Our dealers keep losing customers with gardens up to 500 m² who want a robotic lawn mower but won't bury a boundary wire. I want one in the range that finds its own way, sees what's in front of it, also at dusk, and gets the lawn done within a day. Plan on 50,000 a year, and on about €350 to build, so it can sell for around €900. It should cut at least 200 mm wide, at a height that the owner picks between 25 and 55 mm, climb 40 % slopes and get over 20 mm edges and roots. It lives outside all season and gets hosed down, so IP56. Keep it within 700 x 470 x 300 mm and 14 kg, because people carry it. It has to meet EN 50636-2-107.

It runs on our 21.6 V system: 50 W average draw, 1.6 hours a charge. The dock exists already and gives 25.2 V at 2 A. Its two sprung contacts touch the mower's sides 207 mm above the ground, 235 mm apart and about 110 mm behind its front end. We live off spares, so owners must be able to change blades, battery and wheels with household tools. Later we'll sell an edge trimmer for the side, a mobile-network module and a tracker. The last two are 30 x 34 x 15 mm each; leave places for them.

You know what we have: machining, welding, presses, tube work, plastics of most kinds, rubber, casting, forging, paint and board assembly, in house or at suppliers we've used for years. We're happy to pay for tooling if it earns its keep at this volume.

**Design reasoning**

**What the garden asks of the machine**

I work with 12.2 kg, or 120 N. On a 40 % slope the weight pulls back with 45 N, and grass adds about 11 N of rolling drag. With wheels of 118 mm radius that is 56 N x 0.118 m / 2 = 3.3 N m on each of two driven wheels.

At 0.4 m/s and 200 mm of fresh cut per pass, the mower covers 288 m² an hour before turns. A 500 m² lawn therefore takes two charges, with a little over two hours at the dock between them.

**Two driven wheels behind, two casters in front**

Four driven wheels would grip better. But a wheel with its motor weighs about 2 kg against 0.3 kg for a caster, so the mower would reach 15.6 kg, over the limit, and need two more motors and drivers. Two driven wheels steer by their difference in speed.

The cutting deck sits between axle and casters, 165 mm ahead of the axle. The casters swivel at 338 mm, 184 mm apart. Each sweeps a 69 mm radius and clears the deck, 121 mm in radius, by 6 mm at both ends of the height range, and its skids by 4 mm.

**Torque without a gearbox**

A geared motor on each side, some 100 mm long, would fill 200 of the tub's 226 mm just where battery and main board belong. Outer-rotor motors inside the wheels leave most of that space free. They give 3.6 N m rated and 8 N m peak, against the 3.3 needed.

The rotor housing and cover are die-cast aluminium, with bearing and magnet seats machined, since the air gap narrows to 0.6 mm. Two 6001 bearings run on a fixed 12 mm axle of C45 steel. A 200 N knock, five times the wheel's share of the weight, acts 78.5 mm from the axle's grip. At the flatted, hollow section (134 mm³) that is 117 MPa, and about twice that at the notch where the flat ends, against C45's yield point of 340.

Peak torque prises at the axle's flat with 8 N m / 4 mm = 2 kN. A steel plate and an aluminium block grip it with 4 kN from four M4 screws, so no plastic lies in the grip. At the plate's own screws, 51 mm apart, that torque is only 160 N on the tub.

**Blades that can give way**

A rigid bar would meet a stone with its whole inertia. Three hinged blades of 2.3 g swing back instead. They are 0.6 mm hardened stainless strip, ground on both long edges, so each can be turned over. Pivoted at 86 mm radius, they cut 220 mm wide. At 2,600 rpm the tips run at 30 m/s and each blade pulls with about 16 N. The motor gives 0.25 N m directly, without gears. The deck's rim reaches 5.5 mm below the blades.

**A deck set by hand that floats**

One swinging arm of 100 mm would tilt the disc by 23 degrees over 40 mm of travel. Two pairs of parallel arms keep it level. A motorised lift needs a motor, screw and driver, which would add to the cost, so a dial turns a moulded cam through 300 degrees, in eight steps from 20 to 60 mm.

The upper link only rests on the cam. Three skids sloping at 40 degrees let a root push the deck up. Its weight puts 20 N on the cam, which would turn the dial with 0.1 N m; a ball detent holds 0.3.

**Touch, lift and stop**

The bumper slides 10 mm on two pins. Two springs hold it forward with about 15 N (0.9 N/mm each, squeezed 8 mm), and polyurethane buffers join after 4 mm. Together they should absorb 1.8 J. A hit at 0.4 m/s brings 1.0 J, one at 0.6 m/s would bring 2.2 J. Above about 0.55 m/s the bumper would run out of travel, and the camera can miss a child, so the controller caps travel at 0.4 m/s, also downhill, where the slope adds 45 N x 0.01 m = 0.45 J to the hit's 1.0 J.

When the mower is lifted, the caster stems drop 7 mm. Magnets report this, the bumper and the stop button to Hall switches through closed walls, so none of the three enters the dry space. Lifted by the tail alone, the mower stays on its casters, and tilt sensing must first allow the slope's 22 degrees: the rear wheels could rise some 120 mm with the blades turning. The rear needs a lift switch too, which isn't in the model yet. The button swings on a long tail and has a switch at each end; either one stops all three motors without software.

**A dry box under a weatherproof skin**

The main board and the computer sit in a tub with a lid, both 3.5 mm glass-filled polypropylene. Eighteen screws squeeze a 2 mm silicone cord by a quarter. The battery hatch has four screws, at its ends only, and would bow off a solid cord, so it gets soft sponge.

The visible shells needn't seal. Most are ASA, which stands sun, about 2.8 mm thick. Fins beside the nose carry bronze wire contacts to meet the dock. Two floor bays of 38 x 42 x 30 mm take the later modules. In each bay's roof sits a sealed, capped socket with a lead to the main board. A bay 18 mm deep would leave 3 mm over a module, and the socket's nose alone takes 8; now there are 15 for nose and plug. Each side skirt comes off with two screws for the trimmer.

**Bought parts and cables**

Satellite positioning with a reference station, which is not part of this design, replaces the wire, and a stereo camera with a fill light sees obstacles. Both come as modules, as do the blade motor, speaker and the 4 Ah pack; the wheel motors come as bare stators and magnet rings. Bearings, seals, magnets and most screws are catalogue parts. One main board carries all three motor drivers.

Each wheel's 4 mm lead runs through its axle's 5.5 mm bore. The deck's lead has a slack loop. Most of the split grommets sit in 18 mm holes that pass the plugs.

**Making 50,000 a year**

The top cover alone has 16 screw bosses. Thermoformed sheet would need each one bonded on, so the housings are injection moulded, with about a degree of draft and even walls. Cam, links and disc are glass-filled nylon; sliding guides and bushes are acetal. Tyres are moulded over their rims.

Blades and clamp plates are stamped, pins and blade screws headed, caster stems bent from bar. Axles and disc hub are turned, axle blocks sawn from an extrusion. Gaskets are die-cut or pressed.

**Assembly and service**

Motors, deck, console and lid are built on the bench. Trim, lift, motors and boards are fitted to the open tub. The lid's leads are long enough to plug with it held 150 mm above, then it is screwed down. Bumper, skirts, disc, casters, wheels and battery follow.

For service, a wheel cap prises off to show four M5 screws. Each blade has one screw with a 3 mm socket, and the battery hatch four cross-head screws. On a caster, three screws under plugs free the wheel's outer half; two more, then within reach, free the stem with its bush.

**Against the brief**

- Size: met, 622 x 420 x 272 mm. Mass: met, 12.2 kg by estimate, which leaves 1.8 kg for the wheel bolts still to come.
- Cut: met, 220 mm wide, 20 to 60 mm high.
- 40 % slope: torque met for short climbs, with 8 N m peak; 3.6 rated is only 9 % over an estimated 3.3, so the motors' heat on long ones is to be tested. Standing still on it missed. Grip to be tested: 56 N from about 80 N on the driven wheels needs 0.7. If wet grass gives less, the tyres need deeper lugs or the axle more weight.
- 20 mm edges: to be tested. The casters need 40 N x 1.39 = 56 N of push, the same grip. Higher edges are a weak spot of small casters.
- 1.6 hours: 86 Wh / 50 W = 1.7 h; the average draw, with the wheel bolts held back, is to be tested.
- 500 m² in a day, wire-free guidance and sight at dusk: to be tested.
- IP56 and EN 50636-2-107, with the blades' stopping time: to be tested. The blade motor is only IP65 and must give way to an IP66 one.
- Dock contacts: met, 207 mm up, 235 mm apart and 110 mm behind the front end. 21.6 V supply and spares: met. Places for extras: met for the two modules, each bay with its room and a sealed lead. The trimmer has room at the side, but no supply yet: it needs a sealed lead from the main board's motor rail, so that the stop button cuts it too, and the lead's hole must be settled before the tub's mould is cut.
- Volume: the processes suit 50,000 a year; cycle times and tool capacity have to be worked out.
- €350: not costed; that must come before the tools are ordered, with the reference station. Two driven wheels, the hand dial and the single main board serve it.

One more weak spot must go before release. There is no mechanical brake: stopped wheel motors are shorted, which slows the mower on a slope but doesn't hold it. Each driven wheel needs a sprung bolt that locks it without current and can bear the slope's whole pull, 45 N x 0.118 m = 5.3 N m, since a mower standing aslant loads one wheel more. The bolt's place, coil and seal have to be worked out; it adds cost, mass and draw, and its catch on a rolling wheel and the tyres' hold have to be tested. The model that follows doesn't have the wheel bolts, the rear lift switch or the trimmer's lead yet.

design.py (build123d, millimetres) builds the pieces and their assembly, and ends with product, the parts list, where each made piece names the folder of its shop programs. Its other words: bodies: what moves as one, the first standing still; joins: how the copies of a body hold; joints: a tree, each at 0 in the pose drawn; stops: copies that meet at the end of a range; loops: pins that close a linkage; couples: gears, screws, belts and cables; followers: pushed along until they touch; rolls: how it runs on the floor; springs: their two ends; cables: drawn only; order: each copy with the way it comes from, and how far; show: about six seconds of the product at work; along: threaded on before the wire is fixed; bends: pressed aside as the other moves; yearly: how many are made in a year; spec: the ratings, loads, sizes and flows of such a product; drives: what moves each axis. Part 1 of 4:

FILE: design.py
"""Robotic lawn mower: two hub-motor wheels, two casters, a floating three-blade deck set by a dial, RTK and a stereo camera.

x is forward, y the mower's left, the origin lies on the ground under the middle of the rear axle.
Body mouldings are drawn where they sit; handed ones are drawn for the left side.
"""

import functools
from bisect import bisect
from math import asin, atan2, cos, degrees, hypot, radians, sin, sqrt, tan

from build123d import *


# ---------------------------------------------------------------- general
WALL = 2.8  # outer shells
FRAME_WALL = 3.5  # tub, lid, deck, rims
ROOT, FRAME_ROOT, SMALL_ROOT, CONSOLE_ROOT = WALL / 2, FRAME_WALL / 2, 1.2, 1  # radii of the inside corners between walls
DRAFT = tan(radians(1))
SIDES = (1, -1)
GATE_FLATS = dict(upper=-151.8, front=430.1, bumper=132.1, scale=36.5)  # where a gate is trimmed off a curved edge
PRESS = 0.04  # interference of a pressed seat
SMALL, MEDIUM, LARGE = 2.9, 3.5, 4.2  # thread-forming screws
PILOT = {SMALL: 2.3, MEDIUM: 2.75, LARGE: 3.3}
CLEAR = {SMALL: 3.3, MEDIUM: 4.0, LARGE: 4.7}

# ---------------------------------------------------------------- axes
WHEEL_R, TRACK = 118, 365
AXLE_Z = WHEEL_R
CASTER_R, CASTER_W, CASTER_Y = 48, 42, 92
SWIVEL_X, TRAIL = 338, 21
DISC_X, CUT_WIDTH = 165, 220
CUT_HIGH, CUT_LOW = 60, 20
DIAL_X = 222

# ---------------------------------------------------------------- top cover
CROWN = [(-130, 256), (-98, 261.5), (-60, 266), (-30, 268), (35, 269.5), (96, 267.5), (160, 262.5), (223, 255.5), (270, 248), (300, 241.5), (340, 230.5), (380, 218.5), (440, 201)]  # x, z
CAMBER = [(-130, 15), (150, 15), (250, 16), (300, 17), (440, 19.5)]  # x, fall of the cover at its widest
COVER_HALF = 114
HOOD = [(270, 0), (295, 0), (320, 1.6), (345, 6), (380, 16), (413, 24), (440, 31)]  # x, rise over the camera
HOOD_FLAT, HOOD_FOOT = 45, 78
COVER_LIP = [(-130, 11), (-60, 9), (40, 5.5), (250, 4), (440, 3.6)]
COVER_PLAN = [(-98, 0), (-97, 34), (-92, 66), (-77, 82), (-45, 92), (0, 103), (50, 111), (100, 114), (155, 114), (205, 113.5), (245, 112), (280, 110.5),
              (315, 109), (342, 108), (362, 99), (382, 87), (399, 76), (409, 62), (412, 32), (413, 0)]
RAIN_AT, RAIN_SIZE, RAIN_PITCH = (96, -85), (32, 16), 14
COVER_POSTS = [(-55, 70, 234.5), (90, 98, 235), (228, 96, 223.5)]  # x, y, top of the lid's post

# ---------------------------------------------------------------- silver shells
# upper shell, from the front tip back to the tail: inner edge, shoulder, foot of the side wall
UPPER_ROWS = [((306, 117, 186), (306, 124.5, 180), (306, 125, 168)), ((288, 114.5, 210), (283, 122.5, 207), (283, 124, 172)),
              ((270, 113, 230), (266, 121.5, 226), (266, 124, 172)), ((245, 112.8, 236.5), (245, 121.5, 232.5), (245, 125, 172)),
              ((205, 114.3, 242.5), (205, 122.5, 238), (205, 128, 172)), ((155, 114.8, 247.5), (155, 124.5, 243), (155, 132.5, 172)),
              ((100, 114.8, 251.5), (100, 126, 248), (100, 134.5, 172)), ((50, 111.8, 253), (50, 124.5, 250), (50, 134, 172)),
              ((0, 103.8, 252.5), (-2, 116, 251), (-4, 130, 172)), ((-45.2, 92.8, 251.5), (-52, 103, 251.5), (-56, 118, 172)),
              ((-77.5, 82.6, 250.5), (-105, 90, 253.5), (-113, 106, 172)), ((-92.7, 66.4, 250.5), (-137, 76, 256), (-153, 90, 172)),
              ((-97.8, 34, 252), (-143, 38, 258), (-158, 46, 172)), ((-98.8, 0, 252.5), (-145, 0, 258.5), (-160, 0, 172))]
UPPER_DROP = [8, 8, 9, 18, 20, 19, 19, 19, 19, 19, 19, 18, 17, 17]  # depth of the wall round the cover
TAIL_EDGE_Z = 212
# front shell, from the rear of the flank to the nose: inner edge, shoulder, foot of the flank, blend of the shoulder
FRONT_ROWS = [((95, 124, 228), (95, 187, 208), (95, 195, 105), 13), ((150, 121, 220), (150, 187, 196), (150, 195, 105), 13),
              ((205, 118, 211.5), (215, 186, 181), (215, 194, 105), 13), ((255, 114, 203), (270, 184, 168), (270, 192, 105), 12),
              ((295, 111, 196), (315, 182, 159), (316, 188, 105), 8), ((320, 110, 190.5), (342, 178, 156), (343, 182, 105), 3),
              ((337, 110, 186.5), (362, 169, 156.5), (364, 172, 105), 2), ((349, 104, 183.5), (382, 149, 157.5), (384, 151, 105), 2),
              ((362, 95, 179.5), (402, 129, 158), (404, 131, 105), 2), ((378, 83, 175.5), (416, 112, 158.5), (418, 113.5, 105), 2),
              ((393, 69, 171.5), (422, 88, 159), (424.5, 88.5, 105), 2), ((400, 46, 170.5), (428, 50, 159), (430.5, 50, 105), 2),
              ((403, 0, 170), (431, 0, 159), (433.5, 0, 105), 2)]
FLANK_EDGE = [(80, 246, 0), (106, 224.5, 0), (139.5, 194, 30), (144, 115, 24), (288, 115, 30), (329, 150.5, 22), (460, 155, 0)]  # x, z, radius
FLANK_POSTS = [(172, 152, 189), (268, 146, 172)]

# ---------------------------------------------------------------- nose
NOSE_ROWS = [((258, 107, 242), (258, 118, 160)), ((290, 105, 242), (290, 119, 160)), ((320, 103.5, 242), (320, 120, 160)), ((341, 101, 242), (343, 121, 160)),
             ((359, 94, 242), (365, 104, 160)), ((379, 84, 242), (382, 88, 160)), ((396, 73, 242), (398, 74, 160)), ((406, 61, 242), (405, 61, 160)),
             ((410.5, 32, 242), (409, 32, 160)), ((411.5, 0, 242), (410, 0, 160))]
NOSE_SEAM_X, CHEEK_REAR_X = 383, 264
VENTS, VENT_W = [((289, 214), (307, 197)), ((303, 210.5), (318, 196.5)), ((318, 206.5), (328.5, 196.5))], 4.8
FIN_AT, FIN_SLOPE, FIN_T = (318, 212.2), 10, 4.4  # x and z of the fin's middle plane, its fall in degrees
CONTACT_PATH, CONTACT_D, CONTACT_BEND = [(0, 100), (0, 115), (57, 117.5), (63, 111.5), (63, 104)], 2.5, 3  # along the fin, y
BEZEL_OUTER = [(66, 199, 8), (47, 227, 9), (-47, 227, 9), (-66, 199, 8), (-44, 172, 9), (44, 172, 9)]  # y, z, radius
BEZEL_INNER = [(52, 201, 6), (41, 218, 7), (-41, 218, 7), (-52, 201, 6), (-37, 178, 7), (37, 178, 7)]
BEZEL_X, LENS_Y, LENS_Z, LENS_D = 401, 32, 206.5, 11
LIGHT_Z, LIGHT_SIZE = 186.5, (64, 9)
CAMERA_X, CAMERA_SCREWS = 387, [(12, 207), (-12, 207), (40, 192), (-40, 192)]
NOSE_TAB_Z, CHEEK_TABS, FACE_TAB = 201, [(341, 85), (366, 72)], (384, 62)

# ---------------------------------------------------------------- band, strip, bumper, skirts, fenders, tail
LIP_PLAN = [(300, 181), (320, 180), (342, 177.5), (362, 169), (382, 149), (402, 129), (416, 112), (422, 88), (428, 50), (431, 0)]
BAND_FOOT_Z, STRIP_Z, STRIP_T, STRIP_REAR_X, RIB_PITCH = 133, 142, 4.4, 319, 4.5
BUMPER_PLAN = [(282, 208), (303, 207.6), (325, 206.8), (348, 203.5), (370, 195.5), (391, 180), (412, 159), (433, 136), (445, 113), (451, 80), (455, 40), (456.5, 0)]
BUMPER_SHOULDER = [9, 9, 8.9, 8.3, 7, 5.8, 5, 4.5, 4.5, 4.5, 4.5, 4.5]
CREASE_Z, SHOULDER_Z, BUMPER_TOP_Z, BUMPER_TUCK = 79, 117, 131, 0.25
BUMPER_EDGE = [(270, 47.2, 0), (319, 50.6, 60), (358, 62, 60), (470, 64, 0)]  # it starts at 4 degrees, for the mould to shut on
SKIRT_SIDE = [(300, 111, 0), (146, 111, 4), (127, 93, 6), (129, 48, 3), (300, 48, 0)]
SKIRT_FRONT_X, SKIRT_INNER_Y, SKIRT_SCREWS, SKIRT_TAB_Y = 281, 186, [(244, 92), (266, 76)], 191
FENDER_ARCH = [(148.5, 40, 0), (138, 192, 40), (68, 255.5, 42), (-5, 260.5, 500), (-70, 255.5, 40), (-139, 203, 40), (-156, 40, 0)]
FENDER_TAPER = (-68, 25)  # where the fender starts to narrow toward the tail, and its angle
FENDER_OUT_Y, FENDER_IN_Y, FENDER_FEET = 184, 134.5, (113, 76)
TAIL_PLAN, TAIL_WALL_X, TAIL_HALF = [(-151, 138), (-158, 105), (-164, 60), (-167, 0)], -122, 131
HANDLE, HANDLE_FOOT, HANDLE_WALL = (-150, -130, -48, 48, 8), 112, 2.5  # the slot in plan, and the collar round it

# ---------------------------------------------------------------- console
CONSOLE_PLAN = [(DIAL_X + 46, 46, 44.5), (70, 43, 30), (41, 30, 10), (41, -30, 10), (70, -43, 30), (DIAL_X + 46, -46, 44.5)]
CONSOLE_AT, CONSOLE_SLOPE = (93, 262), 5
PANEL_PLAN, PANEL_Z = [(167, 40, 9), (95, 40, 7), (95, -40, 7), (167, -40, 9)], 253
PANEL_T, PANEL_INSET, DISPLAY_X, DISPLAY_SIZE = 1, 4.8, 146, (14, 42)  # the display lies dark under the panel
KEYS_X, KEYS_SIZE, KEY_PITCH = 112, (13, 58), 19
BUTTON_PLAN, BUTTON_TOP = [(82, 41.5, 5), (64, 39, 20), (44, 28, 9), (44, -28, 9), (64, -39, 20), (82, -41.5, 5)], 272
BUTTON_CREST = [(80, 34.5, 4), (64, 32.5, 18), (45.5, 25, 7), (45.5, -25, 7), (64, -32.5, 18), (80, -34.5, 4)]
DIAL_Z, DIAL_R, SCALE_R, DISH_R, GRIP_TOP = 247.5, 26, 37, 44, 264.5
CONSOLE_WALL, CONSOLE_FOOT, CONSOLE_LUGS = 2.5, 238, [(66, 56), (186, 55)]
BUTTON_HINGE, BUTTON_SWING, HINGE_PIN, BUTTON_TAIL = (6, 257.5), 4.5, (3, 45), (19.2, 262.4)  # x and z; degrees; pin; half width and top of the tail
BUTTON_FLOOR, BUTTON_FOOT, BUTTON_POST_X, BUTTON_MAGNET = 247, 253.5, 55.5, (74, 24, 252.6)
# Each end of the button has its own magnet and switch, and either stops the mower. They are surely off below 6.7 mT and on above 22.7, and see 5.5 at rest and 39 pressed.
KEY_BOARD, KEY_BOARD_TOP, KEY_BOARD_HOLES = (70, 164, 36), 242.5, [(89, 30), (157, 28)]  # x from, x to, half width
KEY_ROOM = [(171, 41.3, 6), (67.5, 39.3, 9), (67.5, -39.3, 9), (171, -41.3, 6)]  # the key board's sealed room
KEY_ROOM_WALL, KEY_COVER_FOOT, KEY_COVER_SCREWS = 2.7, 227.5, [(59.5, 24), (179.5, 33)]
DIAL_TURN, DIAL_STEPS, DIAL_FOOT, DIAL_FLANGE_R, DIAL_STEM_Z = 300, 8, 242.5, 34, 238  # 5 mm of height a step
DIAL_HUB, DIAL_KEY, CAM_KEY = (221, 244, 9.4), 2, 3  # foot, top and radius of the hub; widths of its two keys
DETENT_R, DETENT_D, DETENT_DEPTH, DETENT_FLOOR = 29.5, 5, 0.9, 228  # holds 0.3 N m without friction, against 0.09 from the deck's weight

# ---------------------------------------------------------------- wheels, along the axle from the middle of the tread
TYRE_W, TYRE_R, RIM_R, LUGS = 45, 111, 106, 15
WEB_U, RING_R, CAP_R, CAP_TOP, ARM_R = 12, 97.5, 65, 27.5, 73
RING_SCREW_R, HOOK_R, HOOK_W, WHEEL_SCREW_R = 79, 50, 10, 25
CAP_TURN = 45
PLUG_R, PLUG_D = 29, 9

# ---------------------------------------------------------------- hub motor, along the same axis
AXLE_D, AXLE_BORE, AXLE_END, AXLE_FLAT = 12, 5.5, -111.5, 4.5  # takes 6001 bearings
STATOR_SEAT_D, STATOR_HUB, COLLAR_D, AXLE_SLOT = 16, (-12, 0), 18, (-25, -3, 5)
INNER_BEARING_U, OUTER_BEARING_U, SEAL_U, WAVE_GAP = -35, 2, -42, 1
STATOR_R, STACK, WINDING, MOTOR_SLOTS, MOTOR_POLES = 50, (-21, -3), (-24, 0), 27, 30
MAGNET_R, MAGNET_U, MOUTH_U, HOUSING_R = 56, (-22, -2), -29, 59
EAR_R, EARS, COVER_T, SPIGOT_U, COVER_GROOVE = 63.5, 6, 3, -23.5, (-27.3, -25.2, 54.8)
WHEEL_BOARD, WHEEL_BOARD_PEGS, WHEEL_PADS_R = (23, 50.6, 13), (41, 10), 28
WHEEL_BOARD_R, LATCH_R = 52, 50.1  # the board's outer edge follows the cover's spigot; its Hall latches face the ends of the magnets

# ---------------------------------------------------------------- casters
STEM_D, STEM_BEND, STEM_OFFSET, STEM_RUN_Z, STEM_TOP, STEM_END = 7.94, 9, 34, 99, 151, 15  # 5/16 inch bar, onto which 608 bearings slide by hand
CASTER_WALL, CASTER_BEARINGS, CASTER_SEAT_R, SEAT_ROOT = 2.5, (-14, 4), 11 - PRESS, 0.3  # a seat is rounded as far as the corner of its 608 allows
PUSH_RING = (7.7, 13, 0.25)
BUSH_D, BUSH_BORE, BUSH_TOP, BUSH_SCREW_X, CASTER_DROP, TOWER_ROOF = 14.3, 8.1, 138, 13.5, 7, 155.5
BUSH_RIBS = (8, 3, BUSH_TOP - 1.5)  # number, diameter and top of the bush's crush ribs

# ---------------------------------------------------------------- deck and lift, the deck's heights from the blades, the lift's from the ground
DISC_R, PIVOT_R, HUB_SCREW_R, DISC_RISE = 96, 86, 13.5, 8
BLADE_L, BLADE_W, BLADE_T, BLADE_HOLE, BLADE_BEVEL = 35, 18, 0.6, 6.2, 15
BLADE_REACH = round(sqrt((CUT_WIDTH / 2) ** 2 - (BLADE_W / 2) ** 2) - PIVOT_R, 1)
BLADE_SCREW = dict(head=(9, 2.2), shoulder=(5.8, 1.4), thread=(4, 7))
HUB_D, HUB_NECK_D, HUB_PILOT_D, HUB_Z, SHAFT_D = 38, 20, 14, (7, 11, 17, 24), 8
SHAFT_KEY, KEY_Z, KEY_SEAT, KEYWAY_R = (2, 10), 13, 2.8, 5  # DIN 6885 key 2 x 2 x 10, and its keyways
INSERT_HOLE = {4: 5.6, 5: 6.4}  # standard heat-set inserts M4 and M5
DECK_R, DECK_TOP, MOTOR_D, MOTOR_L, MOTOR_SCREW_R, MOTOR_PILOT_D = 121, 28, 57, 40, 24.5, 40
DECK_FOOT = -5.5  # the guard ends 3 below the heads of the blade screws
SKID_PITCH, SKID_REACH, SKID_ANGLE, SKID_T = 18, 50, 40, 4  # with 25 degrees of friction and 12 of the links, a push still lifts the deck
CUP_R, CUP_TOP, CUP_SCREW_R, MOTOR_LEAD = 33.5, 74, 40, (-10, -12)
LINK_L, LINK_X, LINK_Z, LINK_Y, PIN_D, CHEEK_Y = 100, 305, (104, 163), (30.6, 36.6), 6, 28.4
LINK_TIES = (-52, -18)  # the two bars between a link's arms
LINK_ANGLE = degrees(asin((CUT_HIGH - CUT_LOW) / 2 / LINK_L))
FOLLOWER_AT, FOLLOWER_R = (-63.5, -1), 2.2
FINGER_RIB = (2.6, 5, 13)  # the crossed ribs over the follower's finger: thickness, height at their ends and where they cross
CAM_R, CAM_FOOT, CAM_TOP, CAM_PIN = 20.5, 141, 231, (3, 20)
BRACKET_SCREWS, BRACKET_TOP, BRACKET_TOP_SCREW = [(296, 53), (318, 53)], 187, (LINK_X, SKID_PITCH / 2)

# ---------------------------------------------------------------- tub and lid
FLOOR_Z = AXLE_Z - 4.5
FLANGE_Z, RIM_Z, LID_TOP, TAB_T, TAB_CORNER = 142, 146, 208.5, 3, 7.9
TUB_PLAN = [(385, 80, 14), (355, 113, 14), (-100, 113, 22), (-100, -113, 22), (355, -113, 14), (385, -80, 14)]
FLANGE_W = 16
FLANGE_Y = 122.5
FENDER_SCREWS = [(-70, FLANGE_Y), (62, FLANGE_Y)]
BAND_SCREWS = [(330, FLANGE_Y), (394.5, 62)]
TAIL_SCREWS = [(-109.5, 24), (-109.5, 70)]
STAY_SCREW_X, TRIM_BOSS = 7.5, (2 * LARGE, 10.5)  # across, high
# The lid's screws clamp nothing but lid and tub; three a side lie in windows of the trim.
FENDER_WINDOWS, TAIL_WINDOWS, WINDOW_D = [(-40, FLANGE_Y), (35, FLANGE_Y)], [(-109.5, 47)], 9.5
OPEN_SCREWS = [(-100, 113.5), (120, FLANGE_Y), (205, FLANGE_Y), (290, FLANGE_Y), (377, 103), (394.5, 18)]
LID_CROWN = [(342, 52, 14), (300, 100, 14), (-88, 100, 22), (-88, -100, 22), (300, -100, 14), (342, -52, 14)]
GROOVE = (0.5, -3.5, 1.5)  # inset of its two walls from the tub's wall, depth
GASKET_EDGES = (GROOVE[0] - 0.75, GROOVE[1] + 0.75)
CORD_T, SPONGE_T = 2, 2.5  # solid silicone under the lid; closed-cell silicone sponge in the battery and key covers, which have screws at their ends only
WELL, WELL_ROOF, LEAD_WELL, LEAD_ROOF = (176, 327, 43), 199, (114, 200, 39), 174  # x from, x to, half width
AXLE_POCKET, POCKET_ROOF, CLAMP_Y, CLAMP_SCREWS, CLAMP_T = (47.5, 109), 134, (74, 112), [(25.5, 80), (-25.5, 80), (25.5, 103), (-25.5, 103)], 4
# Block and plate grip the axle with 4 kN, against the 2 kN with which its flat prises them apart at peak torque; the tub feels 160 N.
BLOCK_HALF, BLOCK_Y, BLOCK_Z, BLOCK_SCREWS = 15, (74, 104), (113.7, 131), [(10.5, 80), (-10.5, 80), (10.5, 98), (-10.5, 98)]
BATTERY_BOX, BATTERY_FOOT, BATTERY_SCREWS, BATTERY = (-80, 26, 41), 60, [(-90.5, 30), (36.5, 30)], (98, 74.4, 47.5)
BAY_AT, BAY, BAY_DEPTH, BAY_SCREW_X = (-64.5, 79), (-19, 19, 21), 30, 27  # for the mobile-network module and the tracker, 15 high, with 15 over them for socket and plug
GUIDE_Y, GUIDE_Z, GUIDE_X, GUIDE_SCREWS, BUMPER_BOSS_X, BUMPER_TRAVEL = 40, 101.5, (364, 398), [(352, 11.5), (374, 11.5)], 425.2, 10
GUIDE_BORE, GUIDE_SLOT = 6.2, (9, 7)  # height; width at the rear and in front: the bumper can yaw 2 degrees, so a knock on a corner doesn't jam it
BUMPER_WASHER, BUFFER = (5.3, 15, 0, 1.2), (9.4, 15, 0, 22)  # the buffers begin after 4 mm of light travel, and with the springs take 1.8 J, a hit at 0.55 m/s
SPRING_SEAT_X = BUMPER_BOSS_X - BUMPER_WASHER[3]
STAY_X, STAY_W, STAY_TIP = 160, 16, (197, 107.4)  # the rear of each skirt slides on a stay: y and top of its tip
# Lift and bump switches sense without pause, and are surely on above 12.5 mT and off below 3.6. They see 16 and 17 mT at rest; a bump switch lets go after 3 mm, 5 at most.
SENSOR_MAGNET, BUMP_MAGNET_D, BUMP_SENSOR, BUMP_OFFSET, BUMP_GAP = (4, 3), 5, (371, 74), 2, 0.8
BOARD_Z, BOARD_T = 134, 1.6
MAIN_BOARD, MAIN_HOLES = (21, 107, 104), [(36, 99), (102, 99), (26, 41), (102, 36)]
COMPUTER, COMPUTER_HOLES = (-84, -18, 44), [(-79, 39), (-23, 39)]
HALL_BOARD, HALL_HOLE, HALL_PIN, HALL_SOCKET = (-25.5, 3, 6), -20.5, (-14, 0), -7.5  # the sensor lies at the origin
COLLAR_RING, COLLAR_Z, COLLAR_TOP, SLEEVE_R = (20, 2), 206, 210, 11.6  # squeezed radially by a fifth, so it doesn't lift the lid
GROMMET_D, SMALL_GROMMET_D, THICK_LEAD, THIN_LEAD, WIRE = 18, 8, 4, 3, 1.2  # the large holes pass the plugs, which are 17 across corners at most
BATTERY_LEAD, BATTERY_SOCKET, WELL_LEAD = (4, 0), (12, 8, 16), (140, 20)  # the socket's nose across and long, and its flange
KEY_SOCKET, RAIN_LEAD, RAIN_PAD_PITCH = (90, 12), (82, -11), 6
LID_LEADS, ANTENNA_LEAD, TWIN_PITCH = dict(keys=KEY_SOCKET, camera=(268, 64), charge=(268, -64)), (14, -24), dict(charge=6, rain=3)
ANTENNA_AT, ANTENNA_Z, ANTENNA_HOLES, SPEAKER_AT, SPEAKER_D, VENT_AT = (-32, 0), 217, 25, (243, -78), 36, (20, 30)
# sockets of the main board: place
SOCKETS = dict(battery=(28, 0), left=(28, 62), right=(28, -62), blade=(100, 18), keys=(86, 97), computer=(28, -26), charge=(100, -68), speaker=(101, -48),
               lift_left=(101, 76), lift_right=(101, -86), bump_left=(101, 60), bump_right=(88, -98), bay_left=(28, 84), bay_right=(28, -84))


# ================================================================ forms
def both(points):
    """Places on the left, each with its twin on the right."""
    return [(p[0], s * p[1], *p[2:]) for p in points for s in SIDES]


def polar(r, angle, *z):
    return (r * cos(radians(angle)), r * sin(radians(angle)), *z)


def ramp(table, x):
    """The value at x on a smooth curve through a table."""
    k = min(max(bisect([p[0] for p in table], x) - 1, 0), len(table) - 2)
    rate = lambda i: (table[i + 1][1] - table[i][1]) / (table[i + 1][0] - table[i][0])
    slope = lambda i: rate(min(i, len(table) - 2)) if i in (0, len(table) - 1) else (rate(i - 1) + rate(i)) / 2 * (rate(i - 1) * rate(i) > 0)
    (x0, a), (x1, b) = table[k], table[k + 1]
    t, h = (x - x0) / (x1 - x0), x1 - x0
    return (1 + 2 * t) * (1 - t) ** 2 * a + t * (1 - t) ** 2 * h * slope(k) + t * t * (3 - 2 * t) * b + t * t * (t - 1) * h * slope(k + 1)


def outline(corners, inset=0.0, z=0.0):
    """A closed outline through corners (x, y, radius), drawn in by inset."""
    pts = [Vector(c[0], c[1], z) for c in corners]
    hand = 1 if sum(a.cross(b).Z for a, b in zip(pts, pts[1:] + pts[:1])) > 0 else -1
    edges, ends = [], []
    for i, p in enumerate(pts):
        a, b = (p - pts[i - 1]).normalized(), (pts[(i + 1) % len(pts)] - p).normalized()
        na, nb = Vector(-a.Y, a.X) * hand, Vector(-b.Y, b.X) * hand
        p += (na + nb) * (inset / (1 + na.dot(nb)))
        turn, r = atan2(a.cross(b).Z, a.dot(b)), corners[i][2] if len(corners[i]) > 2 else 0
        r = r and max(r - inset * (1 if turn * hand > 0 else -1), 0.4)
        reach = r * tan(abs(turn) / 2)
        ends.append((p - a * reach, p + (b - a).normalized() * r * (1 / cos(turn / 2) - 1) if r else None, p + b * reach))
    for (first, middle, last), following in zip(ends, ends[1:] + ends[:1]):
        edges += [Edge.make_three_point_arc(first, middle, last)] if middle is not None else []
        edges.append(Edge.make_line(last, following[0]))
    return Wire(edges)


def rect(x0, x1, y0, y1, r=0):
    return [(x1, y1, r), (x0, y1, r), (x0, y0, r), (x1, y0, r)]


def stepped(corners, levels, at=Plane.XY):
    """A solid through an outline at levels (height, inset)."""
    return Solid.make_loft([at * outline(corners, inset, z) for z, inset in levels], ruled=True)


def drafted(corners, z0, z1, inset=0.0, at=Plane.XY, draft=DRAFT):
    """A solid from the outline at z0 to z1, where it is smaller by the draft."""
    return stepped(corners, [(z0, inset), (z1, inset + abs(z1 - z0) * draft)], at)


def block(x0, x1, y0, y1, z0, z1):
    return Solid.make_box(abs(x1 - x0), abs(y1 - y0), abs(z1 - z0), Plane((min(x0, x1), min(y0, y1), min(z0, z1))))


def peg(at, way, length, d, end_d=None):
    """A round post or hole from at along way, tapering to end_d."""
    plane = Plane(at, z_dir=way)
    return Solid.make_cylinder(d / 2, length, plane) if end_d in (None, d) else Solid.make_cone(d / 2, end_d / 2, length, plane)


def turned(profile, at=Plane.XY):
    """A profile of corners (r, z, radius) revolved about z."""
    return at * Solid.revolve(Face(Plane.XZ * outline(profile)), 360, Axis.Z)


def boss(at, way, length, screw):
    """A screw boss from its mouth back to the wall that it stands on."""
    return peg(at, way, length, 2 * screw, 2 * screw + length * DRAFT)


def pilot(at, way, depth, screw):
    """A cored hole for a thread-forming screw, with half a degree of draft."""
    return peg(at, way, depth, PILOT[screw] + 0.1, PILOT[screw] + 0.1 - 1.1 * depth * DRAFT)


def inside_corners(part, where=lambda edge: True):
    """The edges at which two faces meet in a hollow of 35 degrees or more."""
    beside = {}
    for face in part.faces():
        for edge in face.edges():
            beside.setdefault(edge, []).append(face)
    def hollow(at, a, b):
        way = a.normal_at(at) - b.normal_at(at)
        return way.length > 0.6 and part.is_inside(at + way.normalized() * 0.05)
    return [edge for edge, faces in beside.items() if len(faces) == 2 and where(edge) and hollow(edge @ 0.5, *faces)]


def on_level(edge, *levels):
    return any(all(abs((edge @ t).Z - z) < 0.01 for t in (0, 0.5, 1)) for z in levels)


def round_top(solid, r):
    return solid.fillet(r, solid.faces().sort_by(Axis.Z)[-1].edges())


UP, DOWN, FORE, AFT, LEFT, RIGHT = (0, 0, 1), (0, 0, -1), (1, 0, 0), (-1, 0, 0), (0, 1, 0), (0, -1, 0)
SIDE = Plane.XZ  # outlines in x and z; its height runs toward -y


def across(corners, half=260):
    """A side outline (x, z) run right across the mower."""
    return stepped(corners, [(-half, 0), (half, 0)], SIDE)


def rail(points):
    """A fair curve that the points guide, from the first to the last."""
    q = [Vector(p) for p in points]
    through = [q[0], *((a + b * 4 + c) / 6 for a, b, c in zip(q, q[1:], q[2:])), q[-1]]
    return Edge.make_spline(through, [q[1] - q[0], q[-1] - q[-2]], parameters=list(range(len(q))), scale=False)


def mirrored(rows):
    """Rows from the left end to the middle, continued to the right end."""
    return [[Vector(p) for p in row] for row in rows] + [[Vector(p[0], -p[1], p[2]) for p in row] for row in rows[-2::-1]]


def sunk(rows, depth, inside):
    """The rows of a skin moved in by depth (one for all its rails, or one each), toward the point inside."""
    normals = []
    for i, row in enumerate(rows):
        along = [b - a for a, b in zip(rows[max(i - 1, 0)], rows[min(i + 1, len(rows) - 1)])]
        normals.append([[along[j].cross(row[k + 1] - row[k]).normalized() for k in (j - 1, j) if 0 <= k < len(row) - 1] for j in range(len(row))])
    middle = len(rows) // 2
    way = 1 if normals[middle][-1][0].dot(Vector(inside) - rows[middle][-1]) > 0 else -1
    out = []
    for i, (row, ns) in enumerate(zip(rows, normals)):
        moves = [(n[0] + n[1]) / (1 + n[0].dot(n[1])) if len(n) == 2 else Vector(0, 0, 1 / n[0].Z) if abs(n[0].Z) > 0.7 else Vector(n[0].X, n[0].Y) / (1 - n[0].Z ** 2) for n in ns]
        out.append([p + m * (way * (depth[j] if isinstance(depth, list) else depth)) for j, (p, m) in enumerate(zip(row, moves))])
    return out


def closed(rows, blends=None):
    """The solid whose section at each row is that row's polygon. blends: {corner: its reach in each row}. The end rows are squared off."""
    def squared(row):
        first = row[0]
        return [first + (p - first) - cap * (p - first).dot(cap) for p in row]
    run = rows[1][0] - rows[0][0]
    cap = Vector(FORE if abs(run.X) > abs(run.Y) else LEFT)
    rows = [squared(rows[0]), *rows[1:-1], squared(rows[-1])]
    corners = []
    for j in range(len(rows[0])):
        if j in (blends or {}):
            ends = [[row[j] + (row[k] - row[j]).normalized() * r for row, r in zip(rows, blends[j])] for k in (j - 1, j + 1)]
            corners.append([rail(ends[0]), rail([(a + row[j] * 2 + b) / 4 for a, b, row in zip(*ends, rows)]), rail(ends[1])])
        else:
            corners.append([rail([row[j] for row in rows])])
    faces = []
    for corner, following in zip(corners, corners[1:] + corners[:1]):
        faces += Shell.make_loft([Wire([e]) for e in corner]).faces() if len(corner) > 1 else []
        faces += Shell.make_loft([Wire([corner[-1]]), Wire([following[0]])], ruled=True).faces()
    rims = Wire.combine([e for f in faces for e in f.edges().sort_by(SortBy.LENGTH)[:2]])
    return Solid(Shell(faces + [Face(w) for w in rims]))


def fair_plan(points, inset=0.0, z=0.0):
    """A closed, symmetric plan whose left half the points guide, drawn in by inset."""
    q = [Vector(x, y, z) for x, y in points] + [Vector(x, -y, z) for x, y in points[-2:0:-1]]
    q = [b + (c - a).normalized().cross(Vector(UP)) * inset for a, b, c in zip(q[-1:] + q, q, q[1:] + q[:1])]
    return Wire([Edge.make_spline([(a + b * 4 + c) / 6 for a, b, c in zip(q[-1:] + q, q, q[1:] + q[:1])], periodic=True, parameters=list(range(len(q) + 1)))])


def round_nose(plan, profile):
    """Rows from end to end of a plan that is given from its left end to the middle; profile(station) gives (inset, z) pairs."""
    q = [row[0] for row in mirrored([[(x, y, 0)] for x, y in plan])]
    way = 1 if plan[-1][0] > 0 else -1
    rows = []
    for i in range(len(plan)):
        inward = (q[i + 1] - q[max(i - 1, 0)]).normalized().cross(Vector(UP)) * way
        rows.append([tuple(q[i] + inward * inset + Vector(0, 0, z)) for inset, z in profile(i)])
    return mirrored(rows)


MIDDLE = (150, 0, 120)


# ================================================================ outer bodies
def crown(x, y):
    """Height of the top cover's face."""
    t = min(max((HOOD_FOOT - abs(y)) / (HOOD_FOOT - HOOD_FLAT), 0), 1)
    return ramp(CROWN, x) - ramp(CAMBER, x) * (abs(y) / COVER_HALF) ** 2.6 + ramp(HOOD, max(x, HOOD[0][0])) * t * t * (3 - 2 * t)


@functools.cache
def under_crown(depth, lip=False):
    """All that lies more than depth under the cover's face, or under its lip."""
    def point(x, y):
        steep = sqrt(1 + (crown(x + 0.5, y) - crown(x - 0.5, y)) ** 2 + (crown(x, y + 0.5) - crown(x, y - 0.5)) ** 2)
        return (x, y, crown(x, y) - (depth + lip * ramp(COVER_LIP, x)) * steep)
    spots = [y * 6 for y in range(-21, 22)]
    curves = [Edge.make_spline([point(x, y) for y in spots], parameters=spots) for x in range(-116, 425, 20)]
    return Solid.make_loft([Wire([c, *Wire.make_polygon([c @ 1, (*tuple(c @ 1)[:2], 120), (*tuple(c @ 0)[:2], 120), c @ 0], close=False).edges()]) for c in curves])


def cover_plan(inset, lean=0.8):
    return Solid.make_loft([fair_plan(COVER_PLAN, inset + 0.5 - lean, 185), fair_plan(COVER_PLAN, inset + 0.5 + lean, 277)], ruled=True)


CONSOLE = Plane((CONSOLE_AT[0], 0, CONSOLE_AT[1]), x_dir=(cos(radians(CONSOLE_SLOPE)), 0, -sin(radians(CONSOLE_SLOPE))), z_dir=(sin(radians(CONSOLE_SLOPE)), 0, cos(radians(CONSOLE_SLOPE))))


def on_console(corners, inset, rise):
    """An outline given in plan, lying rise above the console's sloping face."""
    return Pos(0, 0, rise) * (CONSOLE * outline([((x - CONSOLE_AT[0]) / cos(radians(CONSOLE_SLOPE)), y, r) for x, y, r in corners], inset))


def console_body(corners, levels):
    return Solid.make_loft([on_console(corners, inset, rise) for rise, inset in levels], ruled=True)


def cover_funnel(depth):
    return console_body(CONSOLE_PLAN, [(0.4 - depth, -0.3), (9 - depth, -16)])


def front_rows(depth):
    return sunk(mirrored([row[:3] for row in FRONT_ROWS]), depth, MIDDLE)


def front_blend(depth):
    return [max(row[3] - 0.5 * depth, 0.5) for row in FRONT_ROWS + FRONT_ROWS[-2::-1]]


@functools.cache
def under_front(depth, reach=2):
    """All that lies more than depth under the front shell's face."""
    rows = [[row[0] + (row[0] - row[1]).normalized() * reach, *row[1:]] for row in front_rows(depth)]
    return closed([[*row, Vector(row[0].X, row[0].Y, row[2].Z)] for row in rows], {1: front_blend(depth)})


def upper_rows(depth):
    rows = [[(d[0] * 0.998, d[1] * (1 - 0.0002 * drop), d[2] - drop), d, s, b] for (d, s, b), drop in zip(UPPER_ROWS, UPPER_DROP)]
    return sunk(mirrored(rows), depth, MIDDLE)


def nose_wall(outer, inner):
    rows = mirrored(NOSE_ROWS)
    return closed([[*a, *b[::-1]] for a, b in zip(sunk(rows, outer, MIDDLE), sunk(rows, inner, MIDDLE))])


def bumper_rows(depth):
    def profile(i):
        top = BUMPER_SHOULDER[i] + 17
        return [(top + 16, BUMPER_TOP_Z + 1.4), (top, BUMPER_TOP_Z), (BUMPER_SHOULDER[i], SHOULDER_Z), (0, CREASE_Z), (BUMPER_TUCK * 40, CREASE_Z - 40)]
    return sunk(round_nose(BUMPER_PLAN, profile), depth, MIDDLE)


def fender_body(depth):
    """The left fender as a solid, less depth all round: chamfered outer edge, rounded inner shoulder."""
    lean = lambda y, way: Plane((0, y, 240), x_dir=FORE, z_dir=(0, -1, way * DRAFT)).shift_origin((0, y - way * 240 * DRAFT, 0))
    levels = [(FENDER_OUT_Y - depth, -1, 4.5 + 0.45 * depth), (FENDER_OUT_Y - 6 - 0.35 * depth, -1, depth), (FENDER_IN_Y + 13 + 0.2 * depth, 1, depth),
              (FENDER_IN_Y + 8 + 0.5 * depth, 1, 1.8 + 0.9 * depth), (FENDER_IN_Y + 4.5 + 0.85 * depth, 1, 6 + 0.6 * depth), (FENDER_IN_Y + depth, 1, 19 + 0.2 * depth)]
    return Solid.make_loft([lean(y, way) * outline(FENDER_ARCH, inset) for y, way, inset in levels], ruled=True) & fender_taper(depth)


def fender_taper(depth):
    """What is left of the fender's outer edge where it narrows toward the tail."""
    x0, angle = FENDER_TAPER[0], radians(FENDER_TAPER[1])
    face = Plane((x0, FENDER_OUT_Y + 240 * DRAFT, 0), x_dir=(cos(angle), sin(angle), 0), z_dir=(sin(angle), -cos(angle), -DRAFT))
    arch = [(300, 20, 0), (300, 290, 0), (0, FENDER_ARCH[4][1] + 0.5, 0), *(((x - x0) / cos(angle), z, r) for x, z, r in FENDER_ARCH[5:6]), ((FENDER_ARCH[6][0] - 2 - x0) / cos(angle), 20, 0)]
    return Solid.make_loft([Pos(0, -back) * (face * outline(arch, inset)) for back, inset in ((1.1 * depth, 4.5 + 0.45 * depth), (24 + 1.1 * depth, -13.5 + 0.45 * depth), (200, -13.5))], ruled=True)


def skirt_body(depth):
    lean = BUMPER_SHOULDER[0] / (SHOULDER_Z - CREASE_Z)
    y = BUMPER_PLAN[0][1] - depth * 1.03
    section = [(y, CREASE_Z), (y - 45 * lean, CREASE_Z + 45), (170, CREASE_Z + 45), (170, CREASE_Z - 45), (y - 45 * BUMPER_TUCK, CREASE_Z - 45)]
    side = [(x, z, r and max(r, 2 * depth)) for x, z, r in SKIRT_SIDE]
    return stepped(section, [(110, 0), (295, 0)], Plane.YZ) & drafted(side, -SKIRT_INNER_Y + depth, -215, depth, SIDE)


FIN = Plane((FIN_AT[0], 0, FIN_AT[1]), x_dir=(cos(radians(FIN_SLOPE)), 0, -sin(radians(FIN_SLOPE))), z_dir=(sin(radians(FIN_SLOPE)), 0, cos(radians(FIN_SLOPE))))
FRONT = Plane.YZ  # outlines in y and z; its height is x


def tongue(x, half, y0, y1, z0, z1):
    """A flat tab along y with round corners at y0."""
    r = min(half - 0.1, TAB_CORNER)
    return stepped([(x - half, y1, 0), (x - half, y0, r), (x + half, y0, r), (x + half, y1, 0)], [(z0, 0), (z1, 0)])


# ================================================================ body mouldings
def right_hand(left):
    with BuildPart() as part:
        add(left)
        mirror(about=Plane.XZ, mode=Mode.REPLACE)
    return part.part


def cover_bosses():
    """x, y, mouth and screw of each boss under the top cover."""
    return ([(x, y, z + TAB_T, MEDIUM) for x, y, z in both(COVER_POSTS)] + [(x, y, CONSOLE_FOOT + TAB_T, MEDIUM) for x, y in both(CONSOLE_LUGS)]
            + [(x, y, NOSE_TAB_Z, MEDIUM) for x, y in both([*CHEEK_TABS, FACE_TAB])])


RAIN_PINS = [(RAIN_AT[0] + s * RAIN_PITCH / 2, RAIN_AT[1]) for s in SIDES]
RAIN_Z = round(crown(*RAIN_AT)) - 2


def make_top_cover():
    rain = rect(RAIN_AT[0] - RAIN_SIZE[0] / 2, RAIN_AT[0] + RAIN_SIZE[0] / 2, RAIN_AT[1] - RAIN_SIZE[1] / 2, RAIN_AT[1] + RAIN_SIZE[1] / 2, RAIN_SIZE[1] / 2 - 0.1)
    room = (under_crown(WALL) & cover_plan(WALL)) - cover_funnel(WALL + 0.3) - stepped(rain, [(RAIN_Z - 2.4, 1), (RAIN_Z + 5, -5)])
    with BuildPart() as cover:
        add(under_crown(0) & cover_plan(0))
        add(room, mode=Mode.SUBTRACT)
        add(under_crown(0, True) - cover_plan(WALL + 1), mode=Mode.SUBTRACT)
        add(cover_funnel(0), mode=Mode.SUBTRACT)
        add(console_body(CONSOLE_PLAN, [(-8, -0.7), (1, -0.5)]), mode=Mode.SUBTRACT)
        add(stepped(rain, [(RAIN_Z, 2.5), (RAIN_Z + 5, -2)]), mode=Mode.SUBTRACT)
        add(Compound([boss((x, y, z), UP, crown(x, y) - z + 4, screw) for x, y, z, screw in cover_bosses()]) & under_crown(WALL / 2))
        add([pilot((x, y, z), UP, crown(x, y) - z - WALL - 2.5 * (x > 380), screw) for x, y, z, screw in cover_bosses()], mode=Mode.SUBTRACT)
        add([peg((x, y, RAIN_Z - 6), UP, 4, 4.6, 4.8) for x, y in RAIN_PINS])
        add([peg((x, y, RAIN_Z - 7), UP, 8, 2.1) for x, y in RAIN_PINS], mode=Mode.SUBTRACT)
        fillet(inside_corners(cover.part, lambda edge: edge.length > 1000), WALL / 4)  # all round inside the lip, which is too low at the front for more
    return cover.part


def make_upper_shell():
    wall = WALL - 0.3
    tabs = [tongue(x, 8, y - 8, y + 30, z, z + TAB_T) & cover_plan(-2.2, -0.8) for x, y, z in COVER_POSTS]
    with BuildPart() as shell:
        add(closed([[*a, *b[::-1]] for a, b in zip(upper_rows(0), upper_rows([wall - 1, wall, wall, wall]))], dict.fromkeys((5, 6), [wall / 2] * (2 * len(UPPER_ROWS) - 1))))
        add(across([(-200, TAIL_EDGE_Z), (122, TAIL_EDGE_Z), (124, 160), (-200, 160)]), mode=Mode.SUBTRACT)
        add(under_front(-0.5) - across([(60, 260), (104, 260), (102, 90), (60, 90)]), mode=Mode.SUBTRACT)
        add(tabs + [t.mirror(Plane.XZ) for t in tabs])
        add([across([(x - 18, z - 8), (x - 11, z), (x + 11, z), (x + 18, z - 8)]) & cover_plan(-4.6) for x, _, z in COVER_POSTS], mode=Mode.SUBTRACT)
        add([peg((x, y, z - 1), UP, TAB_T + 2, CLEAR[MEDIUM]) for x, y, z in both(COVER_POSTS)], mode=Mode.SUBTRACT)
        add(block(-170, GATE_FLATS["upper"], -50, 50, 200, 230), mode=Mode.SUBTRACT)
    return shell.part


def make_front_shell():
    with BuildPart() as shell:
        add(closed([[*a, *b[::-1]] for a, b in zip(front_rows(0), front_rows(WALL))], {1: front_blend(0), 4: front_blend(WALL)}))
        add(across([*FLANK_EDGE, (460, 90), (60, 90), (60, 246)]), mode=Mode.SUBTRACT)
        add([boss((x, y, z), UP, 24, MEDIUM) & under_front(WALL / 2) for x, y, z in both(FLANK_POSTS)])
        add([pilot((x, y, z), UP, 11.5, MEDIUM) for x, y, z in both(FLANK_POSTS)], mode=Mode.SUBTRACT)
        add(block(GATE_FLATS["front"], 440, -50, 50, 140, 170), mode=Mode.SUBTRACT)
    return shell.part


def nose_blank(x0, x1, y0, reach=2):
    """The nose wall between two stations, from the apron up to the cover."""
    return ((nose_wall(0, WALL - 0.3) & block(x0, x1, y0, 140, 150, 250)) & under_crown(0.3, True)) - under_front(-0.4, reach)

def contact_line():
    return outline([(*CONTACT_PATH[0], 0), *((*p, CONTACT_BEND) for p in CONTACT_PATH[1:-1]), (*CONTACT_PATH[-1], 0)]).edges()[:-1]


def contact_wire(d):
    path = Wire(contact_line())
    return FIN * Solid.sweep(Face(Wire.make_circle(d / 2, Plane((*CONTACT_PATH[0], 0), z_dir=LEFT))), path)


@functools.cache
def make_left_cheek():
    """Vents, the fin that carries a charging contact, and two tabs."""
    (x0, y0), (_, y1), (x2, y2), (x3, y3), (_, y4) = CONTACT_PATH
    edge = CONTACT_D / 2
    fin = stepped([(x0 - 3, 80), (x0 - 3, y1 - 3), (x0 + 2, y1 - edge - 0.4), (x2 - 0.8, y2 - edge - 0.1), (x3 - 1.6, y3 - 0.5), (x3 + 1.9, y3 - 3.5), (x3 + 2.3, 80)], [(-5, 0), (5, 0)], FIN)
    fin &= FIN * stepped([(70, FIN_T / 2 + 0.1), (70, -FIN_T / 2 - 0.1), (120, -FIN_T / 2 + 0.35), (120, FIN_T / 2 - 0.35)], [(-10, 0), (80, 0)], Plane.YZ)
    with BuildPart() as cheek:
        add(nose_blank(CHEEK_REAR_X, NOSE_SEAM_X - 0.2, 0, 8))
        add(fin - nose_wall(1.2, 30))
        add([nose_tab(x, y, LEFT) & nose_wall(1.2, 48) for x, y in CHEEK_TABS])
        add([peg((x, y, NOSE_TAB_Z - 5), UP, 6, CLEAR[MEDIUM]) for x, y in CHEEK_TABS], mode=Mode.SUBTRACT)
        with BuildSketch(SIDE.offset(-125)):
            for a, b in VENTS:
                with Locations(Location(((a[0] + b[0]) / 2, (a[1] + b[1]) / 2), degrees(atan2(b[1] - a[1], b[0] - a[0])))):
                    SlotCenterToCenter(hypot(b[0] - a[0], b[1] - a[1]), VENT_W)
        extrude(amount=20, mode=Mode.SUBTRACT)
        add(contact_wire(CONTACT_D + 0.06), mode=Mode.SUBTRACT)
        add([FIN * peg((x, y, 0), LEFT, 16, CONTACT_D + 0.08, CONTACT_D + 0.4) for x, y in ((x0, y0 + 4), (x3, y4))], mode=Mode.SUBTRACT)  # drafted holes for the legs
    return cheek.part


def make_right_cheek():
    return right_hand(make_left_cheek())


def nose_tab(x, y, way):
    """A tab from its screw at x, y out to the nose wall, a little thicker at its root."""
    at = Plane((x, y, NOSE_TAB_Z), x_dir=Vector(UP).cross(Vector(way)), z_dir=way)
    return stepped(rect(-5.5, 5.5, -TAB_T + 0.06, -0.06), [(-5.5, 0), (35, -0.4)], at)


def lens_pocket(side):
    return [(side * y, z, 2.5) for y, z in ((LENS_Y + 8, LENS_Z + 8.5), (LENS_Y - 9, LENS_Z + 8.5), (LENS_Y - 13, LENS_Z), (LENS_Y - 9, LENS_Z - 9), (LENS_Y + 13, LENS_Z - 9), (LENS_Y + 14, LENS_Z))]


LIGHT = rect(-LIGHT_SIZE[0] / 2, LIGHT_SIZE[0] / 2, LIGHT_Z - LIGHT_SIZE[1] / 2, LIGHT_Z + LIGHT_SIZE[1] / 2, 3)


def bezel(depth):
    return Solid.make_loft([FRONT * outline(BEZEL_INNER, -0.45 * depth, BEZEL_X - depth), FRONT * outline(BEZEL_OUTER, -0.9 * depth, 413 - 0.4 * depth)], ruled=True)


def make_camera_face():
    wall = WALL - 0.3
    with BuildPart() as face:
        add(nose_blank(NOSE_SEAM_X + 0.2, 420, -140))
        add(((bezel(wall) & nose_wall(1.2, 30)) & under_crown(1.2, True)) - under_front(-1))
        add(bezel(0), mode=Mode.SUBTRACT)
        fillet(inside_corners(face.part), SMALL_ROOT)
        add([drafted(lens_pocket(s), BEZEL_X - 1, BEZEL_X - 2 - wall, -1.5, FRONT) for s in SIDES])
        add([drafted(lens_pocket(s), BEZEL_X + 0.5, BEZEL_X - 2, 0, FRONT, 0.4) for s in SIDES], mode=Mode.SUBTRACT)
        add([peg((390, s * LENS_Y, LENS_Z), FORE, 12, LENS_D + 0.4) for s in SIDES], mode=Mode.SUBTRACT)
        add([stepped(LIGHT, [(390, 0), (BEZEL_X + 1, 0)], FRONT), stepped(LIGHT, [(BEZEL_X - 1, -0.6), (BEZEL_X + 0.5, -3)], FRONT)], mode=Mode.SUBTRACT)
        add([boss((CAMERA_X, y, z), FORE, BEZEL_X - CAMERA_X - 2, SMALL) for y, z in CAMERA_SCREWS])
        add([pilot((CAMERA_X, y, z), FORE, BEZEL_X - CAMERA_X - 2.6, SMALL) for y, z in CAMERA_SCREWS], mode=Mode.SUBTRACT)
        add([(nose_tab(x, y, FORE) & nose_wall(1.2, 48)) - bezel(1.2) for x, y in both([FACE_TAB])])
        add([peg((x, y, NOSE_TAB_Z - 5), UP, 6, CLEAR[MEDIUM]) for x, y in both([FACE_TAB])], mode=Mode.SUBTRACT)
    return face.part


def band_section(i):
    """Lower wall, the ledge for the strip, upper wall."""
    return [(7.5, BAND_FOOT_Z), (7.8, STRIP_Z), (11.2, STRIP_Z), (11.5, 154), (13.4, 154), (13.8, STRIP_Z - TAB_T), (10.2, STRIP_Z - TAB_T), (9.9, BAND_FOOT_Z)]


def band_tabs():
    (x0, y0), (x1, y1) = BAND_SCREWS
    tabs = [tongue(x0, 15, y0 - 7, 190, FLANGE_Z - TAB_T, FLANGE_Z), Pos(x1, y1) * Rot(0, 0, -90) * tongue(0, 18, -7, 40, FLANGE_Z - TAB_T, FLANGE_Z)]
    within = closed(round_nose(LIP_PLAN, lambda i: [(12.5, 130), (12.5, 150), (64, 150), (64, 130)]))
    tabs = [t & within for t in tabs]
    return tabs + [t.mirror(Plane.XZ) for t in tabs]


def make_band():
    with BuildPart() as band:
        add(closed(round_nose(LIP_PLAN, band_section)))
        add(across([(290, 130), (LIP_PLAN[0][0], 130), (LIP_PLAN[0][0] + 0.6, 158), (290, 158)]), mode=Mode.SUBTRACT)
        add(band_tabs())
        add([peg((x, y, FLANGE_Z - 4), UP, 5, CLEAR[LARGE]) for x, y in both(BAND_SCREWS)], mode=Mode.SUBTRACT)
    return band.part


def make_strip():
    """The red strip: a rounded nose with fine ribs, flat below where it lies on the band's ledge."""
    line = rail([row[0] for row in round_nose(LIP_PLAN, lambda i: [(0, 0)])])
    start = next(s for s in range(60) if line.position_at(s / line.length).X >= STRIP_REAR_X)
    count = 2 * round((line.length - 2 * start) / RIB_PITCH)
    sections = []
    for k in range(count + 1):
        s = start + (line.length - 2 * start) * k / count
        at, inward = line.position_at(s / line.length), line.tangent_at(s / line.length).cross(Vector(UP))
        inward = inward if 0 < k < count else Vector(RIGHT if k == 0 else LEFT)
        dip, tuck = 0.45 * (k % 2), 3.5 * max(1 - min(s - start, line.length - start - s) / 30, 0)
        shape = [(10.9, 0), (2.2 + tuck + dip, 0), (0.4 + tuck + dip, 1.6), (2 + tuck + dip, STRIP_T - 0.6 - dip), (10.8, STRIP_T - dip)]
        sections.append(Wire.make_polygon([at + inward * a + Vector(0, 0, STRIP_Z + b) for a, b in shape]))
    with BuildPart() as strip:
        add(Solid.make_loft(sections, ruled=True), clean=False)
    return strip.part


def bumper_trim():
    # the upper edge leaves the skirts at 3 degrees, for the mould to shut on
    low = across([*BUMPER_EDGE, (470, 20), (270, 20)])
    return [low, across([(270, 110), (297, 111.4, 10), (328, BUMPER_TOP_Z + 0.2), (338, BUMPER_TOP_Z + 4), (270, BUMPER_TOP_Z + 4)]), block(300, 440, -210, 210, GATE_FLATS["bumper"], 140)]


def in_bumper(depth):
    """All that lies more than depth inside the bumper's face, and on behind it."""
    rows = bumper_rows(depth)
    face = Solid.make_loft([Wire([e := rail(line), *Wire.make_polygon([e @ 1, (200, -line[0].Y - 3, line[0].Z), (200, line[0].Y + 3, line[0].Z), e @ 0], close=False).edges()])
                            for line in ([Vector(row[j].X, row[j].Y, rows[0][j].Z) for row in rows] for j in range(1, 5))], ruled=True)
    return face


def tongue_face(x):
    """The inner face of the tongue that a skirt is screwed to."""
    return SKIRT_TAB_Y - 2.2 - (x - 236) * DRAFT * 0.53


BUMP_MAGNET = (BUMP_SENSOR[0] - BUMP_OFFSET, BUMP_SENSOR[1], FLOOR_Z - BUMP_GAP - SENSOR_MAGNET[1])


def bumper_ribs():
    """Each side: a shelf level with the skirt, the skirt's tongue and its webs, the boss of a guide pin with its stop, and the magnet's arm."""
    shelf = stepped(rect(140, 210, 108.8, 110.4), [(SKIRT_FRONT_X + 1, 0), (435, -1.35)], FRONT)
    tongue_ = Solid.make_loft([FRONT * outline(rect(tongue_face(x), SKIRT_TAB_Y - 0.28 + (x - 236) * DRAFT * 0.53, 72 - x * DRAFT, 97 + x * DRAFT), 0, x) for x in (236, 390)], ruled=True)
    post = peg((BUMPER_BOSS_X, GUIDE_Y, GUIDE_Z), FORE, 30, 12.4, 13) + stepped(rect(GUIDE_Y - 1, GUIDE_Y + 1, GUIDE_Z + 4, FLOOR_Z - 1.5), [(BUMPER_BOSS_X, 0), (454, -0.3)], FRONT)
    post += stepped(rect(GUIDE_Y - 6, GUIDE_Y + 6, FLOOR_Z - 2.4, FLOOR_Z - 0.4), [(BUMPER_BOSS_X, 0), (454, -0.3)], FRONT)
    webs = [stepped(rect(SKIRT_TAB_Y - 1.2, 210, z - 0.7, z + 0.7), [(SKIRT_FRONT_X + 1, 0), (390, -1)], FRONT) for z in (72, 97)]
    x, y, z = BUMP_MAGNET
    arm = stepped(rect(y - 4.2, y + 4.2, z, z + SENSOR_MAGNET[1]), [(x - 4.3, 0.04), (454, -0.76)], FRONT)
    arm += across([(x + 5, z + 1), (454, z + 1), (454, z - 13)], 100) & stepped(rect(y - 0.6, y + 0.6, z - 15, z + 2), [(x, 0), (454, -0.76)], FRONT)
    ribs = [part & in_bumper(WALL / 2) for part in (shelf, tongue_, post, *webs, arm)]
    return ribs + [r.mirror(Plane.XZ) for r in ribs]


def make_bumper():
    on_tongue = lambda at: abs(abs(at.Y) - SKIRT_TAB_Y) < 1 and at.Z < SHOULDER_Z - 10
    with BuildPart() as bumper:
        add(closed([[*a, *b[::-1]] for a, b in zip(bumper_rows(0), bumper_rows(WALL))]))
        add(bumper_ribs())
        fillet(inside_corners(bumper.part, lambda edge: edge.length > 60 and not on_tongue(edge @ 0.5)), SMALL_ROOT)
        add(bumper_trim(), mode=Mode.SUBTRACT)
        add([peg((BUMPER_BOSS_X, y, GUIDE_Z), FORE, 22, INSERT_HOLE[5] + 0.06, INSERT_HOLE[5] - 0.34) for y in (GUIDE_Y, -GUIDE_Y)], mode=Mode.SUBTRACT)
        add([peg((x, y, BUMP_MAGNET[2] - 1), UP, 5, BUMP_MAGNET_D + 0.2) for x, y in both([BUMP_MAGNET[:2]])], mode=Mode.SUBTRACT)
        add([peg((x, y, z), LEFT, 10, CLEAR[MEDIUM]) for x, z in SKIRT_SCREWS for y in (SKIRT_TAB_Y - 7, -SKIRT_TAB_Y - 3)], mode=Mode.SUBTRACT)
    return bumper.part


@functools.cache
def make_left_skirt():
    """It comes off for the edge trimmer."""
    ledge = STAY_TIP[1] - TAB_T - 0.7
    with BuildPart() as skirt:
        add(skirt_body(0))
        add(skirt_body(WALL), mode=Mode.SUBTRACT)
        fillet(inside_corners(skirt.part, lambda edge: edge.center().X < SKIRT_FRONT_X), ROOT)
        add(stepped([(SKIRT_FRONT_X - 1.5, 180), (SKIRT_FRONT_X + 0.4, 215), (310, 215), (310, 180)], [(30, 0), (130, 0)]), mode=Mode.SUBTRACT)  # its end leans 3 degrees, for the mould to shut on
        add([boss((x, SKIRT_TAB_Y, z), LEFT, 24, MEDIUM) & skirt_body(WALL / 2) for x, z in SKIRT_SCREWS])
        add(stepped(rect(STAY_X - 11, STAY_X + 38, ledge - 1.7, ledge), [(-SKIRT_INNER_Y - 1, 0.05), (-210, -0.18)], SIDE) & skirt_body(WALL / 2))  # under the stay
        add([pilot((x, SKIRT_TAB_Y, z), LEFT, 11.8, MEDIUM) for x, z in SKIRT_SCREWS], mode=Mode.SUBTRACT)
    return skirt.part


def make_right_skirt():
    return right_hand(make_left_skirt())


def fender_trim():
    front, rear = FENDER_FEET
    return across([(200, front), (122, front), (112, FLANGE_Z - TAB_T), (-112, FLANGE_Z - TAB_T), (-128, rear), (-200, rear), (-200, 30), (200, 30)])


@functools.cache
def make_left_fender():
    rear, front = FENDER_SCREWS[0][0], FENDER_SCREWS[-1][0]
    with BuildPart() as fender:
        add(fender_body(0))
        add(fender_body(WALL), mode=Mode.SUBTRACT)
        add(stepped(FENDER_ARCH, [(-FENDER_IN_Y - 7, 7), (-FENDER_OUT_Y - 10, 7)], SIDE), mode=Mode.SUBTRACT)
        add(fender_trim(), mode=Mode.SUBTRACT)
        add(tongue((rear + front) / 2, (front - rear) / 2 + 12, FLANGE_Y - 7, FENDER_IN_Y - 0.5, FLANGE_Z - TAB_T, FLANGE_Z))
        add([peg((x, y, FLANGE_Z - 4), UP, 5, d) for d, places in ((CLEAR[LARGE], FENDER_SCREWS), (WINDOW_D, FENDER_WINDOWS)) for x, y in places], mode=Mode.SUBTRACT)
    return fender.part


def make_right_fender():
    return right_hand(make_left_fender())


def tail_rows(depth):
    rows = round_nose(TAIL_PLAN, lambda i: [(24, FLANGE_Z), (14, 128), (2.5, 114), (0, 74)])
    return sunk([[Vector(TAIL_WALL_X - 6, row[0].Y, FLANGE_Z), *row[1:]] for row in rows], depth, MIDDLE)


def make_tail():
    """Rear bumper and back wall; the slot in its shoulder, with a collar under it, makes the carrying handle."""
    half, shelf = TAIL_HALF, FLANGE_Z - TAB_T
    roots = [[(TAIL_WALL_X + s * u, FLANGE_Z + v, r) for u, v, r in ((2, 0, ROOT), (4, 0, 0), (4, -1, 0), (1, -1, 0), (1, 2, 0), (2 - 2 * DRAFT, 2, 0))] for s in SIDES]  # the rounded foot of the wall, before and behind
    under = closed([[*row, *(Vector(TAIL_WALL_X, row[0].Y, row[k].Z) for k in (-1, 0))] for row in tail_rows(TAB_T / 2)])
    with BuildPart() as tail:
        add(closed([[*a, *b[::-1]] for a, b in zip(tail_rows(0), tail_rows(TAB_T))]))
        add([block(TAIL_WALL_X - 7, TAIL_WALL_X + 2, -half, half, shelf, FLANGE_Z), block(TAIL_WALL_X - 7, TAIL_WALL_X - 4.5, -110, 110, shelf - 1.4, shelf)])
        add(stepped([(TAIL_WALL_X + 2, FLANGE_Z), (TAIL_WALL_X + 0.9, LID_TOP), (TAIL_WALL_X - 0.9, LID_TOP), (TAIL_WALL_X - 2, FLANGE_Z)], [(-half, 0), (half, 0)], SIDE))
        add([across(root, reach) for root, reach in zip(roots, (TAIL_SCREWS[-1][1] + 15, half))])
        add(stepped([(half, 70), (half - 2.4, LID_TOP - 2, 14), (-half + 2.4, LID_TOP - 2, 14), (-half, 70)], [(-180, 0), (-100, 0)], FRONT), mode=Mode.INTERSECT)
        add(Pos(TAIL_SCREWS[-1][0], 0) * Rot(0, 0, 90) * tongue(0, TAIL_SCREWS[-1][1] + 16, -7, 12, shelf, FLANGE_Z))
        add([peg((x, y, shelf - 1), UP, 5, d) for d, places in ((CLEAR[LARGE], TAIL_SCREWS), (WINDOW_D, TAIL_WINDOWS)) for x, y in both(places)], mode=Mode.SUBTRACT)
        add(drafted(rect(*HANDLE), FLANGE_Z, HANDLE_FOOT, -HANDLE_WALL) & under)
        add(drafted(rect(*HANDLE), HANDLE_FOOT, FLANGE_Z + 1), mode=Mode.SUBTRACT)
    return tail.part
